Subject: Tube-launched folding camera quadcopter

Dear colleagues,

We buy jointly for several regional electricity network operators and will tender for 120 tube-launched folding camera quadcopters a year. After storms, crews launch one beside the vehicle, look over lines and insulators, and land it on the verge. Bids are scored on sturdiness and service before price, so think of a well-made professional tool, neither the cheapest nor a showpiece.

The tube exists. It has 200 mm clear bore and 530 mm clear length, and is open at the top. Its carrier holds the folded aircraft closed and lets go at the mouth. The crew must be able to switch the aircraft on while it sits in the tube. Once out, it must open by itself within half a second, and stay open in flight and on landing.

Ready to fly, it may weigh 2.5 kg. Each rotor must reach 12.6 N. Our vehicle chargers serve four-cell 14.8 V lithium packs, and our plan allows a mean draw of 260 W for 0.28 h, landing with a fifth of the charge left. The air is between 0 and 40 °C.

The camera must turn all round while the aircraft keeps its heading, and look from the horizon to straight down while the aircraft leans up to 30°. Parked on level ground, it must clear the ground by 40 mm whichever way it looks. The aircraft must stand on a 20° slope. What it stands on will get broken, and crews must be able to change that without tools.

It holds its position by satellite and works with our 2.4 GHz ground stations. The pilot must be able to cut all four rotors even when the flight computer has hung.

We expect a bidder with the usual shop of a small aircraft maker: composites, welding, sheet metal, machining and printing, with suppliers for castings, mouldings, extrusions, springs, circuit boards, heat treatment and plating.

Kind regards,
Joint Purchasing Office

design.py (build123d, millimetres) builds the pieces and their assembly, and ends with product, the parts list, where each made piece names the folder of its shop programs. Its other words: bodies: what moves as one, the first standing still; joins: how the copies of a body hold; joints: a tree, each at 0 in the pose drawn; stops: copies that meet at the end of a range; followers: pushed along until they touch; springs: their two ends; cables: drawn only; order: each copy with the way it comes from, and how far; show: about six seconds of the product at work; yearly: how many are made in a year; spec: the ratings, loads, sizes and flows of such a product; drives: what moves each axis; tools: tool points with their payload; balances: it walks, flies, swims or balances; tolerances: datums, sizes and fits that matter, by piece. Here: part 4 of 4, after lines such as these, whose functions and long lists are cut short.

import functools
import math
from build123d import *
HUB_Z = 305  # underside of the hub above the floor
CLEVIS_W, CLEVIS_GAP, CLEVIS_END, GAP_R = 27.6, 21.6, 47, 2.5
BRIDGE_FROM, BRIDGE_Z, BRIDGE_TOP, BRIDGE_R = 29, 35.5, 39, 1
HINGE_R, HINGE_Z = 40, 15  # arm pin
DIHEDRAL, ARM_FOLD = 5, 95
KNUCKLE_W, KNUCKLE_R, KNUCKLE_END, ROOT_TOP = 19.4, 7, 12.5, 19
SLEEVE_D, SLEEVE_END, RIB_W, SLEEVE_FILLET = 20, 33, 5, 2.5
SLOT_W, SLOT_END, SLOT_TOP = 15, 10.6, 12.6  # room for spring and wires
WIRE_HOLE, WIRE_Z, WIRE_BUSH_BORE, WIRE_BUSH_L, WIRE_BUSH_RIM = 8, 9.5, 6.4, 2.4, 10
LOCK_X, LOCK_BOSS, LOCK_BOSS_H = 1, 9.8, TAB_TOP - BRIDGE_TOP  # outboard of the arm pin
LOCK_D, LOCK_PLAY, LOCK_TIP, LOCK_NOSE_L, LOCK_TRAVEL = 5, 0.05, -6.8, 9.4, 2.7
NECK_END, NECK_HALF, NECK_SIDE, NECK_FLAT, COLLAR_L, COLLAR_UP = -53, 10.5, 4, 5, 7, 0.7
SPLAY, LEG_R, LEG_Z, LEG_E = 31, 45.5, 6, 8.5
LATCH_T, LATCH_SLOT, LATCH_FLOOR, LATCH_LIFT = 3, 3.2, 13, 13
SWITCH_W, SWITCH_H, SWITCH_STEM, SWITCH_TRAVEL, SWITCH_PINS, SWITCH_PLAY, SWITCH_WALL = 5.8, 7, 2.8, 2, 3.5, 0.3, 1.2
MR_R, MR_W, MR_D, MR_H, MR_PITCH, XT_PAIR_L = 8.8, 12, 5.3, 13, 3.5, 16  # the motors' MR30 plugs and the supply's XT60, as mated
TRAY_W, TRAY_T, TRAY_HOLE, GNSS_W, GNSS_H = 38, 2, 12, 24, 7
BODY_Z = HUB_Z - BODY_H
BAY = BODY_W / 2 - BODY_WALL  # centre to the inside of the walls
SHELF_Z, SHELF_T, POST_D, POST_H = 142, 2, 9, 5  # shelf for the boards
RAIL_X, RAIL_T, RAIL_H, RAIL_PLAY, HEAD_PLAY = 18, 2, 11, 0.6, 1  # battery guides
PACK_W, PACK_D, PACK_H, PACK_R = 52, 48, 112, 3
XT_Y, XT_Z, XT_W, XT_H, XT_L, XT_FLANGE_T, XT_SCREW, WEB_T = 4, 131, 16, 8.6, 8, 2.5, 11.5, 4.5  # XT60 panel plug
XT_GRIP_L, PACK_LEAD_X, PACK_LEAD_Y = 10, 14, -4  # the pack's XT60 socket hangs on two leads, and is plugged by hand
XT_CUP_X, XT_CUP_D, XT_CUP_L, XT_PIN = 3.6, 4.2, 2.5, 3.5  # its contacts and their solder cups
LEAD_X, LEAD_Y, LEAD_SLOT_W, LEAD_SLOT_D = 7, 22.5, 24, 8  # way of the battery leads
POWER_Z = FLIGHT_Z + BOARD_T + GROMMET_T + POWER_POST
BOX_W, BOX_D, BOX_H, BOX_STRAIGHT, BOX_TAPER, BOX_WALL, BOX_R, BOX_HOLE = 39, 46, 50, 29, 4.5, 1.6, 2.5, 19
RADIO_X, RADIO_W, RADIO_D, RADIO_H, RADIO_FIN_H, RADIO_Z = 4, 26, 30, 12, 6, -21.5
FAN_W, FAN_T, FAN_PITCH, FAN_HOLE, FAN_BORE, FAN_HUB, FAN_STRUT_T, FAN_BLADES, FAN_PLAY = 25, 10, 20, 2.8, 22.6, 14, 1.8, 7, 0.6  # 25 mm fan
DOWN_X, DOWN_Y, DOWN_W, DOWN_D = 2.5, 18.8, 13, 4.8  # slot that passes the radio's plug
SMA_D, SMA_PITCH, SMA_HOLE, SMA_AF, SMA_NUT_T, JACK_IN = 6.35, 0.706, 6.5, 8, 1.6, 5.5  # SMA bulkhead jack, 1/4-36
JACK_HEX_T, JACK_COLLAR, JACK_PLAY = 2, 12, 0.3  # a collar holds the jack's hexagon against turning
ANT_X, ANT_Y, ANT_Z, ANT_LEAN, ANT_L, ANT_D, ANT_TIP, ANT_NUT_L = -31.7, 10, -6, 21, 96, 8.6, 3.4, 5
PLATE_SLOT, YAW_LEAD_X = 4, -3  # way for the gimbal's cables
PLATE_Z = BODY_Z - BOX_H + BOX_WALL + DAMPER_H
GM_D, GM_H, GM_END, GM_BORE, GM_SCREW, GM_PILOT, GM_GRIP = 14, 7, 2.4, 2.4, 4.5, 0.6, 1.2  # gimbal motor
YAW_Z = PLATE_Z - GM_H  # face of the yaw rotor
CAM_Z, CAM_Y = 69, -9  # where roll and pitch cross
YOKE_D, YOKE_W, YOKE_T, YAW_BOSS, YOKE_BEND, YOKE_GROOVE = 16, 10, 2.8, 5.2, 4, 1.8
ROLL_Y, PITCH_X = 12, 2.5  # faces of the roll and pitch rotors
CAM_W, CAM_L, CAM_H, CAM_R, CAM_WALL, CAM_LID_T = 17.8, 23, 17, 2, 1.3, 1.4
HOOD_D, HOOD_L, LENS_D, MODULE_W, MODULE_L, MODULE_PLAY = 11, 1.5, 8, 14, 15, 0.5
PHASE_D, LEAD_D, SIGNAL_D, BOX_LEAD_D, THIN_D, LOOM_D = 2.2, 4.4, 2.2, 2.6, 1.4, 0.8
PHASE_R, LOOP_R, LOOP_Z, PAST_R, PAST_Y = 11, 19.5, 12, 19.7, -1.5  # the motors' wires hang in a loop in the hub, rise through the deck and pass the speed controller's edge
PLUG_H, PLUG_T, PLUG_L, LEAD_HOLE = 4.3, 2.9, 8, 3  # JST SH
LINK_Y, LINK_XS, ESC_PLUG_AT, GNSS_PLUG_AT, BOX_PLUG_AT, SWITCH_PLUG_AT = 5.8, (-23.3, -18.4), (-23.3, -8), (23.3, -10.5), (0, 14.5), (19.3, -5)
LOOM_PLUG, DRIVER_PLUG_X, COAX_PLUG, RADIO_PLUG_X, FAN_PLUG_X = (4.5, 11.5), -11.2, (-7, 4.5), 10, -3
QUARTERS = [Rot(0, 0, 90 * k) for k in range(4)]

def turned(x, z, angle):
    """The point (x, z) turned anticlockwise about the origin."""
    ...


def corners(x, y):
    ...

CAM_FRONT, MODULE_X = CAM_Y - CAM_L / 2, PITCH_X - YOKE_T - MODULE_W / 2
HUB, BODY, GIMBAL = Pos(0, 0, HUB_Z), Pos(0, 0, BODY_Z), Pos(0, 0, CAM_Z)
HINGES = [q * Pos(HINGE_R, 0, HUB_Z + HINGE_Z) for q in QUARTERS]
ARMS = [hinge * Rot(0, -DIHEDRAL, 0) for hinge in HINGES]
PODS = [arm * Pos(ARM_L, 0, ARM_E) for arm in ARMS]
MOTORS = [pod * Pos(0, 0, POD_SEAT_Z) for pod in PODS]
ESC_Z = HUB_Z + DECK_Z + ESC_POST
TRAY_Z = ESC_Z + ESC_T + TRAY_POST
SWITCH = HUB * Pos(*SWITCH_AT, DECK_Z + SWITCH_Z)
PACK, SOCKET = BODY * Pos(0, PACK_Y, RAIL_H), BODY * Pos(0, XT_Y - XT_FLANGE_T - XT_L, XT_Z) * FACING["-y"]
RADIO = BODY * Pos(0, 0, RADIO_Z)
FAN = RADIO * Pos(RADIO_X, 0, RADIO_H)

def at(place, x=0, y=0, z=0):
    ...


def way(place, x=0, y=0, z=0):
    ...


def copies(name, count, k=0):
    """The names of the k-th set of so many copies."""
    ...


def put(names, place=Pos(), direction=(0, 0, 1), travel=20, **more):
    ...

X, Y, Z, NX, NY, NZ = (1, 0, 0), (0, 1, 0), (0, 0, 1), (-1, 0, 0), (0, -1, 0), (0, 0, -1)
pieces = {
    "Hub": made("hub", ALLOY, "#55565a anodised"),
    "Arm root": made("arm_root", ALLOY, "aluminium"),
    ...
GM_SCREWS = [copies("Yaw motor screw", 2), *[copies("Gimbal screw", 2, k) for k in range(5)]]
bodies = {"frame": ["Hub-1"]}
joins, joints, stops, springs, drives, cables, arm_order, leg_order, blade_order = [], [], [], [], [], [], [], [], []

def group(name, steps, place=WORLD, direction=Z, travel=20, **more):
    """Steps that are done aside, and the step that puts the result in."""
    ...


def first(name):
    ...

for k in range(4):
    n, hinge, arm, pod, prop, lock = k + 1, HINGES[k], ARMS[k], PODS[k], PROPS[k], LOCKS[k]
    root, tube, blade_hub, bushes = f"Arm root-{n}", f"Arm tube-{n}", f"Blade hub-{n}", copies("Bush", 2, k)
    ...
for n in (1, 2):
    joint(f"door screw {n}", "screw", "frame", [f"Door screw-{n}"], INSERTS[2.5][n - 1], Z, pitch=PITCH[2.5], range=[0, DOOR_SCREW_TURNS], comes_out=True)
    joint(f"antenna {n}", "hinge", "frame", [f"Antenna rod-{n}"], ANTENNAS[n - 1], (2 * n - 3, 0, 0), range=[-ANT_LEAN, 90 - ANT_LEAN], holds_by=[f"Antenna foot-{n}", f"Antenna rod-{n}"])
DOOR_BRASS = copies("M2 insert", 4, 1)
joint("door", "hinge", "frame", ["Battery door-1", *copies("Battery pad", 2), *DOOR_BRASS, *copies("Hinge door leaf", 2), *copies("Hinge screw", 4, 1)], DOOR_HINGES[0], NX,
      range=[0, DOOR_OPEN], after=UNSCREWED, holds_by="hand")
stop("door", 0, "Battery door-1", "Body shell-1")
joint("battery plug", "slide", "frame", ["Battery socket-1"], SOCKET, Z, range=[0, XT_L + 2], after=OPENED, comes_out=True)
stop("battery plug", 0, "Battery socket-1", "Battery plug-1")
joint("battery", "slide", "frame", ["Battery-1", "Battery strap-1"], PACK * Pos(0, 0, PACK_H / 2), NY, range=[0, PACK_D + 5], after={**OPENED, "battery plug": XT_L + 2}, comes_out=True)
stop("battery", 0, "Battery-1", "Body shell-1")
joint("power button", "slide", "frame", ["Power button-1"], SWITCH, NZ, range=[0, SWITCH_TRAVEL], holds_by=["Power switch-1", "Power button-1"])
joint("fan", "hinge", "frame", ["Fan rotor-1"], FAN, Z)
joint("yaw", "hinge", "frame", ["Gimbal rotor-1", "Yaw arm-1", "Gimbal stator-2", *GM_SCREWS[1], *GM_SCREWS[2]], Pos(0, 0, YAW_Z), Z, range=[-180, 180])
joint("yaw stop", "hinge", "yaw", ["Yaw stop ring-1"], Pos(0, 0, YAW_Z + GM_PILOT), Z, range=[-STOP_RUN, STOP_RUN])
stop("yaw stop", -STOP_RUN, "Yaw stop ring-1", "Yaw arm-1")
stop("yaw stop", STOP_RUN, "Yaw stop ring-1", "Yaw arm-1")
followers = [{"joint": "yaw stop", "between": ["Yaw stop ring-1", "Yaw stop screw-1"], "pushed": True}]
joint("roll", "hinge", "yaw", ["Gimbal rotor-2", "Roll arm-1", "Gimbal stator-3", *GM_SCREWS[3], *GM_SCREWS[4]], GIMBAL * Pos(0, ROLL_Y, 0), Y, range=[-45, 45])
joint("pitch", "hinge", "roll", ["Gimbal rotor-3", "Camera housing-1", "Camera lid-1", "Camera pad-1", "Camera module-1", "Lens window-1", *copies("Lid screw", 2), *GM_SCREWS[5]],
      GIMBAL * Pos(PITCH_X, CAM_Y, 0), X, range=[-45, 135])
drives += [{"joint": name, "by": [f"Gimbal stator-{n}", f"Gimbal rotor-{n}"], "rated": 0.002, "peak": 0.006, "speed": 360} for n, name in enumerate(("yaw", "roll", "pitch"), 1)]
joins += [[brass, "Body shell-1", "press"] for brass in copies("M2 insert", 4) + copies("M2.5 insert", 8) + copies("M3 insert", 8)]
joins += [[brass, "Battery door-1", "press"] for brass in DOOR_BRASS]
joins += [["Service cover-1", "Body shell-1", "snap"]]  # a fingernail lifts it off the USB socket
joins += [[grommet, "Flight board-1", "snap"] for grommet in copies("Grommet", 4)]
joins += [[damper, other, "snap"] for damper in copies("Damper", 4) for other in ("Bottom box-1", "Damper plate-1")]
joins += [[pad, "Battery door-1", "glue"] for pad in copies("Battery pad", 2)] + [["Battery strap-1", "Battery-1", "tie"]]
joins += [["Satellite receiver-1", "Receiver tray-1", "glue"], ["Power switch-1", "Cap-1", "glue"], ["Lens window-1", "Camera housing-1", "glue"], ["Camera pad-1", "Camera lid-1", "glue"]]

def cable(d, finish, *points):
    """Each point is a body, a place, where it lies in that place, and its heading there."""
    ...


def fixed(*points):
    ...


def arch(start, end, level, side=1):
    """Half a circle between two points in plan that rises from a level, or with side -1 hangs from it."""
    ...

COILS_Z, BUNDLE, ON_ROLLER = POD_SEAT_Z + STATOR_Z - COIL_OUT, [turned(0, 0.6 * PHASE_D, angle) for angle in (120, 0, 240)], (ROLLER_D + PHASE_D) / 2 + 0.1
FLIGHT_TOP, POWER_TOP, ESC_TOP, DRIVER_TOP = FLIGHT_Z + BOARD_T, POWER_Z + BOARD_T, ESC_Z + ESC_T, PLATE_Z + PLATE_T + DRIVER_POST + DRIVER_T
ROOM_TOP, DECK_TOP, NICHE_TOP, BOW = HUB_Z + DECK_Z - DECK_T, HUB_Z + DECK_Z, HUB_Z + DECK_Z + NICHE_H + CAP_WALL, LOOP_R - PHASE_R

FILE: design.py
for k, quarter in enumerate(QUARTERS):
    for j, (y, z), colour in zip((-1, 0, 1), BUNDLE, ("black", "red", "yellow")):
        arm, lane = f"arm {k + 1}", j * (PHASE_D + 0.1)
        (roller_x, roller_z), (down_x, down_z) = turned(ON_ROLLER, 0, 140), turned(0, 1, 140)
        cable(PHASE_D, f"{colour} rubber",
              (arm, PODS[k], (-13.2 - z, y, COILS_Z), NZ), (arm, PODS[k], (-21.5, y, z + 1.1), NX), (arm, PODS[k], (NECK_END, y, z), NX),
              (arm, ARMS[k], (SLEEVE_END, y, WIRE_Z + z), NX), (arm, ARMS[k], (SLOT_END, y, WIRE_Z + z), NX), (arm, ARMS[k], (0, lane, ON_ROLLER), NX),
              ("frame", HINGES[k], (roller_x, lane, roller_z), (down_x, 0, down_z)),
              *[("frame", quarter, point, heading) for point, heading in [
                  ((LOOP_R, lane, HUB_Z + LOOP_Z), NX), ((PHASE_R, lane, HUB_Z + LOOP_Z + BOW), Z), ((PHASE_R, lane, DECK_TOP - 3), Z), ((PAST_R, PAST_Y + lane, ESC_Z - 2), Z),
                  ((PAST_R, PAST_Y + lane, NICHE_TOP), Z), *arch((MR_R + 6 * PHASE_D, j * MR_PITCH), (MR_R, j * MR_PITCH), NICHE_TOP + 9), ((MR_R, j * MR_PITCH, ESC_TOP + MR_H), NZ)]])
for s, colour in ((1, "red"), (-1, "black")):
    cable(LEAD_D, f"{colour} rubber", ("battery plug", SOCKET, (s * XT_CUP_X, 0, XT_GRIP_L), Z), ("battery", BODY, (s * PACK_LEAD_X, LEAD_D - BAY - 1.6, XT_Z + 2), (s, 0, 0)),
          ("battery", BODY, (s * (BAY - LEAD_D), -PACK_LEAD_X, XT_Z + 3), Y), ("battery", BODY, (s * PACK_LEAD_X, PACK_LEAD_Y, RAIL_H + PACK_H), (-s, 0, -2)))
    cable(LEAD_D, f"{colour} rubber", *fixed(((s * XT_CUP_X, XT_Y + WEB_T + XT_CUP_L, BODY_Z + XT_Z), Y), ((s * LEAD_X, LEAD_Y + 1.5, BODY_Z + SHELF_Z + 4), Z), ((s * LEAD_X, LEAD_Y, POWER_Z), Z)))
    cable(LEAD_D, f"{colour} rubber", *fixed(((s * XT_CUP_X, 0, POWER_TOP), Z), ((0, s * XT_CUP_X, (POWER_TOP + ESC_Z - XT_PAIR_L) / 2), (-s, 0, 2)), ((-s * XT_CUP_X, 0, ESC_Z - XT_PAIR_L), Z)))
    jack_x = BOX_WALL + (JACK_HEX_T + JACK_IN - BOX_W) / 2
    cable(THIN_D, "grey rubber", *fixed(*arch((COAX_PLUG[0], s * COAX_PLUG[1]), (jack_x, s * ANT_Y), BODY_Z + RADIO_Z - TRAY_T, -1), ((jack_x, s * ANT_Y, BODY_Z + ANT_Z - 2), Z)))
# The link is a flat row of eight wires, and both of its sockets lie the same way round.
cable(LOOM_D, "white rubber", *fixed(((LINK_XS[0], LINK_Y, FLIGHT_TOP + PLUG_H), Z), *arch((LINK_XS[0], LINK_Y), (LINK_XS[1], LINK_Y), POWER_TOP + PLUG_H + 2), ((LINK_XS[1], LINK_Y, POWER_TOP + PLUG_H), NZ)))
cable(SIGNAL_D, "white rubber", *fixed(((*ESC_PLUG_AT, FLIGHT_TOP + PLUG_H), Z), ((*ESC_PLUG_AT, POWER_TOP + 3), Z), ((-8, -8, ROOM_TOP), Z), ((-8, -8, DECK_TOP - 3), Z), ((-8, -PAST_R, ESC_Z - 1), Z),
                                       *arch((-8, -PAST_R), (0, 0), NICHE_TOP + 3), ((0, 0, ESC_TOP + PLUG_H), NZ)))
cable(SIGNAL_D, "white rubber", *fixed(((*GNSS_PLUG_AT, FLIGHT_TOP + PLUG_H), Z), ((*GNSS_PLUG_AT, POWER_TOP + 3), Z), ((7.5, -9.5, ROOM_TOP), Z), ((7.5, -9.5, DECK_TOP - 3), Z), ((PAST_R, -10, ESC_Z - 1), Z),
                                       ((PAST_R, -10, NICHE_TOP + 6), Z), ((10, -7, TRAY_Z - 11), (-3, 1, 1)), ((0, 0, TRAY_Z + TRAY_T - PLUG_H), Z)))
cable(THIN_D, "white rubber", *fixed(((*SWITCH_PLUG_AT, POWER_TOP + PLUG_H), Z), ((9.5, -6.5, ROOM_TOP), Z), ((9.5, -6.5, DECK_TOP - 3), Z), ((PAST_R, -7, ESC_Z - 1), Z), ((PAST_R, -7, NICHE_TOP - 1), Z),
                                     ((24, -15, NICHE_TOP + 7), (1, -6, 0)), ((21, -27.5, NICHE_TOP - 4), NZ), *arch((21, -27.5), (27.5, -21), DECK_TOP + 10, -1), (at(SWITCH, z=-SWITCH_PINS), Z)))
# The radio's lead lies in waves behind the pack, which lets the box hang 45 mm low to be plugged.
BEHIND, WAVE, RADIO_SOCKET_Z = BAY - 3.4, 11, BODY_Z + RADIO_Z + RADIO_H - RADIO_FIN_H
cable(BOX_LEAD_D, "white rubber", *fixed(*arch(BOX_PLUG_AT, (0, BAY - 2), FLIGHT_TOP + PLUG_H), ((0, BEHIND, BODY_Z + SHELF_Z), NZ), ((0, BEHIND, BODY_Z + RAIL_H + PACK_H + 6), NZ),
                                         *[((WAVE * (-1) ** j, BEHIND, BODY_Z + RAIL_H + PACK_H * (0.9 - 0.24 * j)), NZ) for j in range(4)], ((DOWN_X, BEHIND, BODY_Z + RAIL_H + 1), NZ),
                                         ((DOWN_X, DOWN_Y, BODY_Z), (0, -1, -6)), ((DOWN_X, (RADIO_D + PLUG_T) / 2, RADIO_SOCKET_Z), NZ)))
cable(LOOM_D, "red rubber", *fixed((at(FAN, 0, -FAN_W / 2, 1), NY), ((FAN_PLUG_X, -(RADIO_D + PLUG_T) / 2, RADIO_SOCKET_Z), NZ)))
# The lead to the gimbal controller lies in a slack loop, so that it carries nothing past the dampers.
SLACK_Z = BODY_Z + RADIO_Z - TRAY_T - 3 * THIN_D
cable(THIN_D, "white rubber", *fixed((at(RADIO, RADIO_PLUG_X, 0, -TRAY_T), NZ), ((RADIO_PLUG_X, -5, SLACK_Z), NY), ((RADIO_PLUG_X, -9, SLACK_Z), NY), ((4.5, -14.5, SLACK_Z), NX), ((-1, -9, SLACK_Z), Y),
                                     ((-1, -5, SLACK_Z), Y), ((-6, 0, SLACK_Z), NX), ((DRIVER_PLUG_X, 0, DRIVER_TOP + PLUG_H), NZ)))
GROOVE_Z, GROOVE_Y, ROLL_BACK, PITCH_BACK = YAW_Z - CAM_Z - YAW_BOSS + 0.3, ROLL_Y - YOKE_T + 0.3, ROLL_Y + GM_H + YOKE_T, PITCH_X + GM_H + YOKE_T


def loom(socket, x, y, *rest):
    """A gimbal loom: from its socket in a bow that takes up the yaw's twist, down through the controller and the plate, and on. Its plug is crimped on once it is threaded."""
    plug_x, plug_y = corners(*LOOM_PLUG)[socket]
    bow = [((plug_x, plug_y, DRIVER_TOP + PLUG_H), Z), (((plug_x + x) / 2, (plug_y + y) / 2, DRIVER_TOP + PLUG_H + 3), (x - plug_x, y - plug_y, 0))]
    cable(LOOM_D, "black rubber", *fixed(*bow, ((x, y, DRIVER_TOP), NZ), ((x, y, PLATE_Z), NZ)), *[(body, GIMBAL, point, heading) for body, point, heading in rest])


def through_yaw(x, y):
    return x, y, ("yaw", (x, y, GROOVE_Z + 2.8), NZ)


def through_roll(x):
    return [("yaw", (x, 3.4, GROOVE_Z), Y), ("yaw", (x, ROLL_BACK - 1, GROOVE_Z), Y), ("yaw", (x, ROLL_BACK + 2.4, GROOVE_Z - 3.4), NZ), ("yaw", (x, ROLL_BACK + 2.4, 3.4), NZ),
            ("yaw", (x, ROLL_BACK - 1, 0), NY), ("roll", (x, GROOVE_Y + 3, 0), NY)]


loom(2, YAW_LEAD_X, 0)
loom(3, *through_yaw(0, -0.5), ("yaw", (0, 2.6, GROOVE_Z - 0.9), Y), ("yaw", (0, ROLL_Y - 3, GROOVE_Z - 0.9), Y), ("yaw", (0, ROLL_Y + GM_H - 1.4, GM_D / 2), NZ))
loom(1, *through_yaw(-0.5, 0.4), *through_roll(-0.5), ("roll", (2.6, GROOVE_Y - 0.9, 0), X), ("roll", (PITCH_X + GM_H - 1.4, 2, 0), NY), ("roll", (PITCH_X + GM_H - 1.4, CAM_Y + GM_D / 2, 0), NY))
loom(0, *through_yaw(0.5, 0.4), *through_roll(0.5), ("roll", (3.5, GROOVE_Y, 0), X), ("roll", (PITCH_BACK - 1, GROOVE_Y, 0), X), ("roll", (PITCH_BACK + 2.4, GROOVE_Y - 3.4, 0), NY),
     ("roll", (PITCH_BACK + 2.4, CAM_Y + 3.4, 0), NY), ("roll", (PITCH_BACK - 1, CAM_Y, 0), NX), ("pitch", (PITCH_X + 0.5, CAM_Y, 0), NX), ("pitch", (PITCH_X - 2, CAM_Y + 2.5, 0), Y),
     ("pitch", (PITCH_X - 2, CAM_FRONT + CAM_WALL + MODULE_L - 1, 0), Y), ("pitch", (MODULE_X + PLUG_L / 2, CAM_FRONT + CAM_WALL + MODULE_L + PLUG_T / 2, 0), NX))

MOTOR_UNITS = [[f"Gimbal stator-{n}", f"Gimbal rotor-{n}"] for n in (1, 2, 3)]
gimbal_order = [
    first("Camera housing-1"), put(MOTOR_UNITS[2], direction=X), put(GM_SCREWS[5], direction=NX), put("Camera module-1", direction=NX),
    *group("camera lid", [first("Camera lid-1"), put("Camera pad-1", direction=X, travel=6)], direction=NX), put(copies("Lid screw", 2), direction=NX), put("Lens window-1", direction=NY),
    *group("roll arm", [first("Roll arm-1"), put(MOTOR_UNITS[1], direction=Y), put(GM_SCREWS[3], direction=NY, travel=6)], direction=X, travel=30), put(GM_SCREWS[4], direction=X),
    *group("yaw arm", [first("Yaw arm-1"), put(MOTOR_UNITS[0]), put(GM_SCREWS[1], direction=NZ, travel=8), put("Yaw stop ring-1", travel=10)], direction=Y, travel=30), put(GM_SCREWS[2], direction=Y)]
box_order = [
    first("Bottom box-1"), *group("damper plate", [first("Damper plate-1"), put("Yaw stop screw-1", direction=NZ, travel=6), put(copies("Damper", 4), direction=NZ)], travel=50),
    *group("gimbal", gimbal_order, direction=NZ), put(GM_SCREWS[0], travel=50), put("Gimbal controller-1", travel=50), put(copies("Controller screw", 2), travel=50),
    {"put": copies("Antenna jack", 2), "path": [[12, 0, 0], [0, 0, 15]]}, put(copies("Jack nut", 2), direction=NX),
    *group("radio", [first("Radio tray-1"), put("Radio-1"), put(["Fan frame-1", "Fan rotor-1"]), put(copies("Fan screw", 4), travel=30)], travel=30), put(copies("Radio tray screw", 2), travel=30),
    *[put([f"Antenna foot-{n}", f"Antenna rod-{n}"], direction=NX) for n in (1, 2)]]
# The leads to speed controller, receiver and radio are plugged onto the flight board before the power board covers it, and link and switch lead onto the power board's top before the hub
# goes on. Their far ends, the motors' plugs and the drive's XT60 stand out of the deck's hole, and are plugged in the open. The box is wired whole on the bench, and has one plug.
order = [
    first("Body shell-1"), put(copies("M2 insert", 4), direction=NY, travel=6), put(copies("M2.5 insert", 4), direction=NY, travel=40),
    put(copies("M2.5 insert", 2, 2), direction=Y, travel=6), put(copies("M2.5 insert", 2, 3), direction=NY, travel=6), put(copies("M3 insert", 8), travel=25),
    put(["Battery plug-1", *copies("Plug contact", 2)], direction=NY, travel=45), put(copies("Plug screw", 2), direction=NY, travel=40),
    *group("flight board", [first("Flight board-1"), put(copies("Grommet", 4), travel=6)]), put(copies("Board spacer", 4), travel=25), put("Power board-1"), put(copies("Stack screw", 4), travel=30),
    put("Service cover-1", direction=X, travel=6),
    *group("hub", [first("Hub-1"), *arm_order], travel=30), put(copies("Hub screw", 4), travel=45),
    put(copies("Controller standoff", 4)), put("Speed controller-1"), put(copies("Tray standoff", 4)), put("Receiver tray-1"), put(copies("Tray screw", 4)), put("Satellite receiver-1"),
    *group("cap", [first("Cap-1"), {"put": ["Power switch-1", "Power button-1"], "path": [[0, 0, -16], [-20, 15, 0], [0, 0, -55]]}], travel=70),
    *[put(f"Cap screw-{k + 1}", quarter, X, 15) for k, quarter in enumerate(QUARTERS)],
    *group("box", box_order, direction=NZ, travel=35), put(copies("Box screw", 2), direction=Y, travel=8), put(copies("Box screw", 2, 1), direction=NY, travel=8),
    *group("battery", [first("Battery-1"), {"put": ["Battery strap-1"], "in_place": "wound"}], direction=NY, travel=55), put("Battery socket-1", direction=NY, travel=35),
    *group("door", [first("Battery door-1"), put(DOOR_BRASS, direction=NY, travel=6), put(copies("Battery pad", 2), direction=Y, travel=6)], direction=NY),
    *[put([f"Hinge fixed leaf-{n}", f"Hinge door leaf-{n}"], direction=NY) for n in (1, 2)], put(copies("Hinge screw", 8), direction=NY), put(copies("Door screw", 2), direction=NY),
    *leg_order, *blade_order]


def every(kind, value):
    return {j["name"]: value for j in joints if j["name"].split()[0] == kind}


show = [{"move": {**every("lock", LOCK_TRAVEL), **every("latch", LATCH_LIFT)}, "seconds": 0.2},
        {"move": {**every("arm", ARM_FOLD), **every("leg", SPLAY)}, "seconds": 1},
        {"move": {**every("arm", 0), **every("leg", 0)}, "seconds": 0.8},
        {"move": {**every("lock", 0), **every("latch", 0)}, "seconds": 0.2},
        {"move": every("blade", 90), "seconds": 0.6},
        {"move": {**every("rotor", 1080), "yaw": 50, "roll": 20, "pitch": 50}, "seconds": 1.3, "steady": True},
        {"move": {**every("rotor", 2880), "yaw": -25, "roll": -20, "pitch": 90}, "seconds": 1.9, "steady": True}]

tolerances = {
    "Hub": {"general": "ISO 2768-fH", "features": [feature for q in QUARTERS for feature in (
        {"at": at(q, HINGE_R + LOCK_X, 0, BRIDGE_TOP), "size": "H7", "position": 0.05}, {"at": at(q, HINGE_R, (CLEVIS_W + CLEVIS_GAP) / 4, HINGE_Z), "size": "H7", "position": 0.05})]},
    "Arm root": {"general": "ISO 2768-fH", "features": [{"at": [0, (KNUCKLE_W + SLOT_W) / 4, 0], "size": "H7"}]}}

THRUST = 12.6
product = {
    "name": "Tube-launched folding camera quadcopter", "yearly": 120, "pieces": pieces, "bodies": bodies, "joins": joins, "joints": joints, "stops": stops, "springs": springs,
    "followers": followers, "drives": drives, "balances": True, "cables": cables, "order": order, "show": show, "tolerances": tolerances,
    "tools": [{"on": "Camera housing-1", "at": at(GIMBAL, MODULE_X, CAM_FRONT), "payload_kg": 0}],  # the camera is the payload; the gimbal carries nothing more
    "spec": {"grams": 2200,
             "size": [627, 627, 421], "volts": 14.8, "watts": 260, "run_hours": 0.28,
             "loads": [{"on": f"Motor base-{k + 1}", "newtons": THRUST, "way": way(motor, *Z), "at": at(motor)} for k, motor in enumerate(MOTORS)]}}
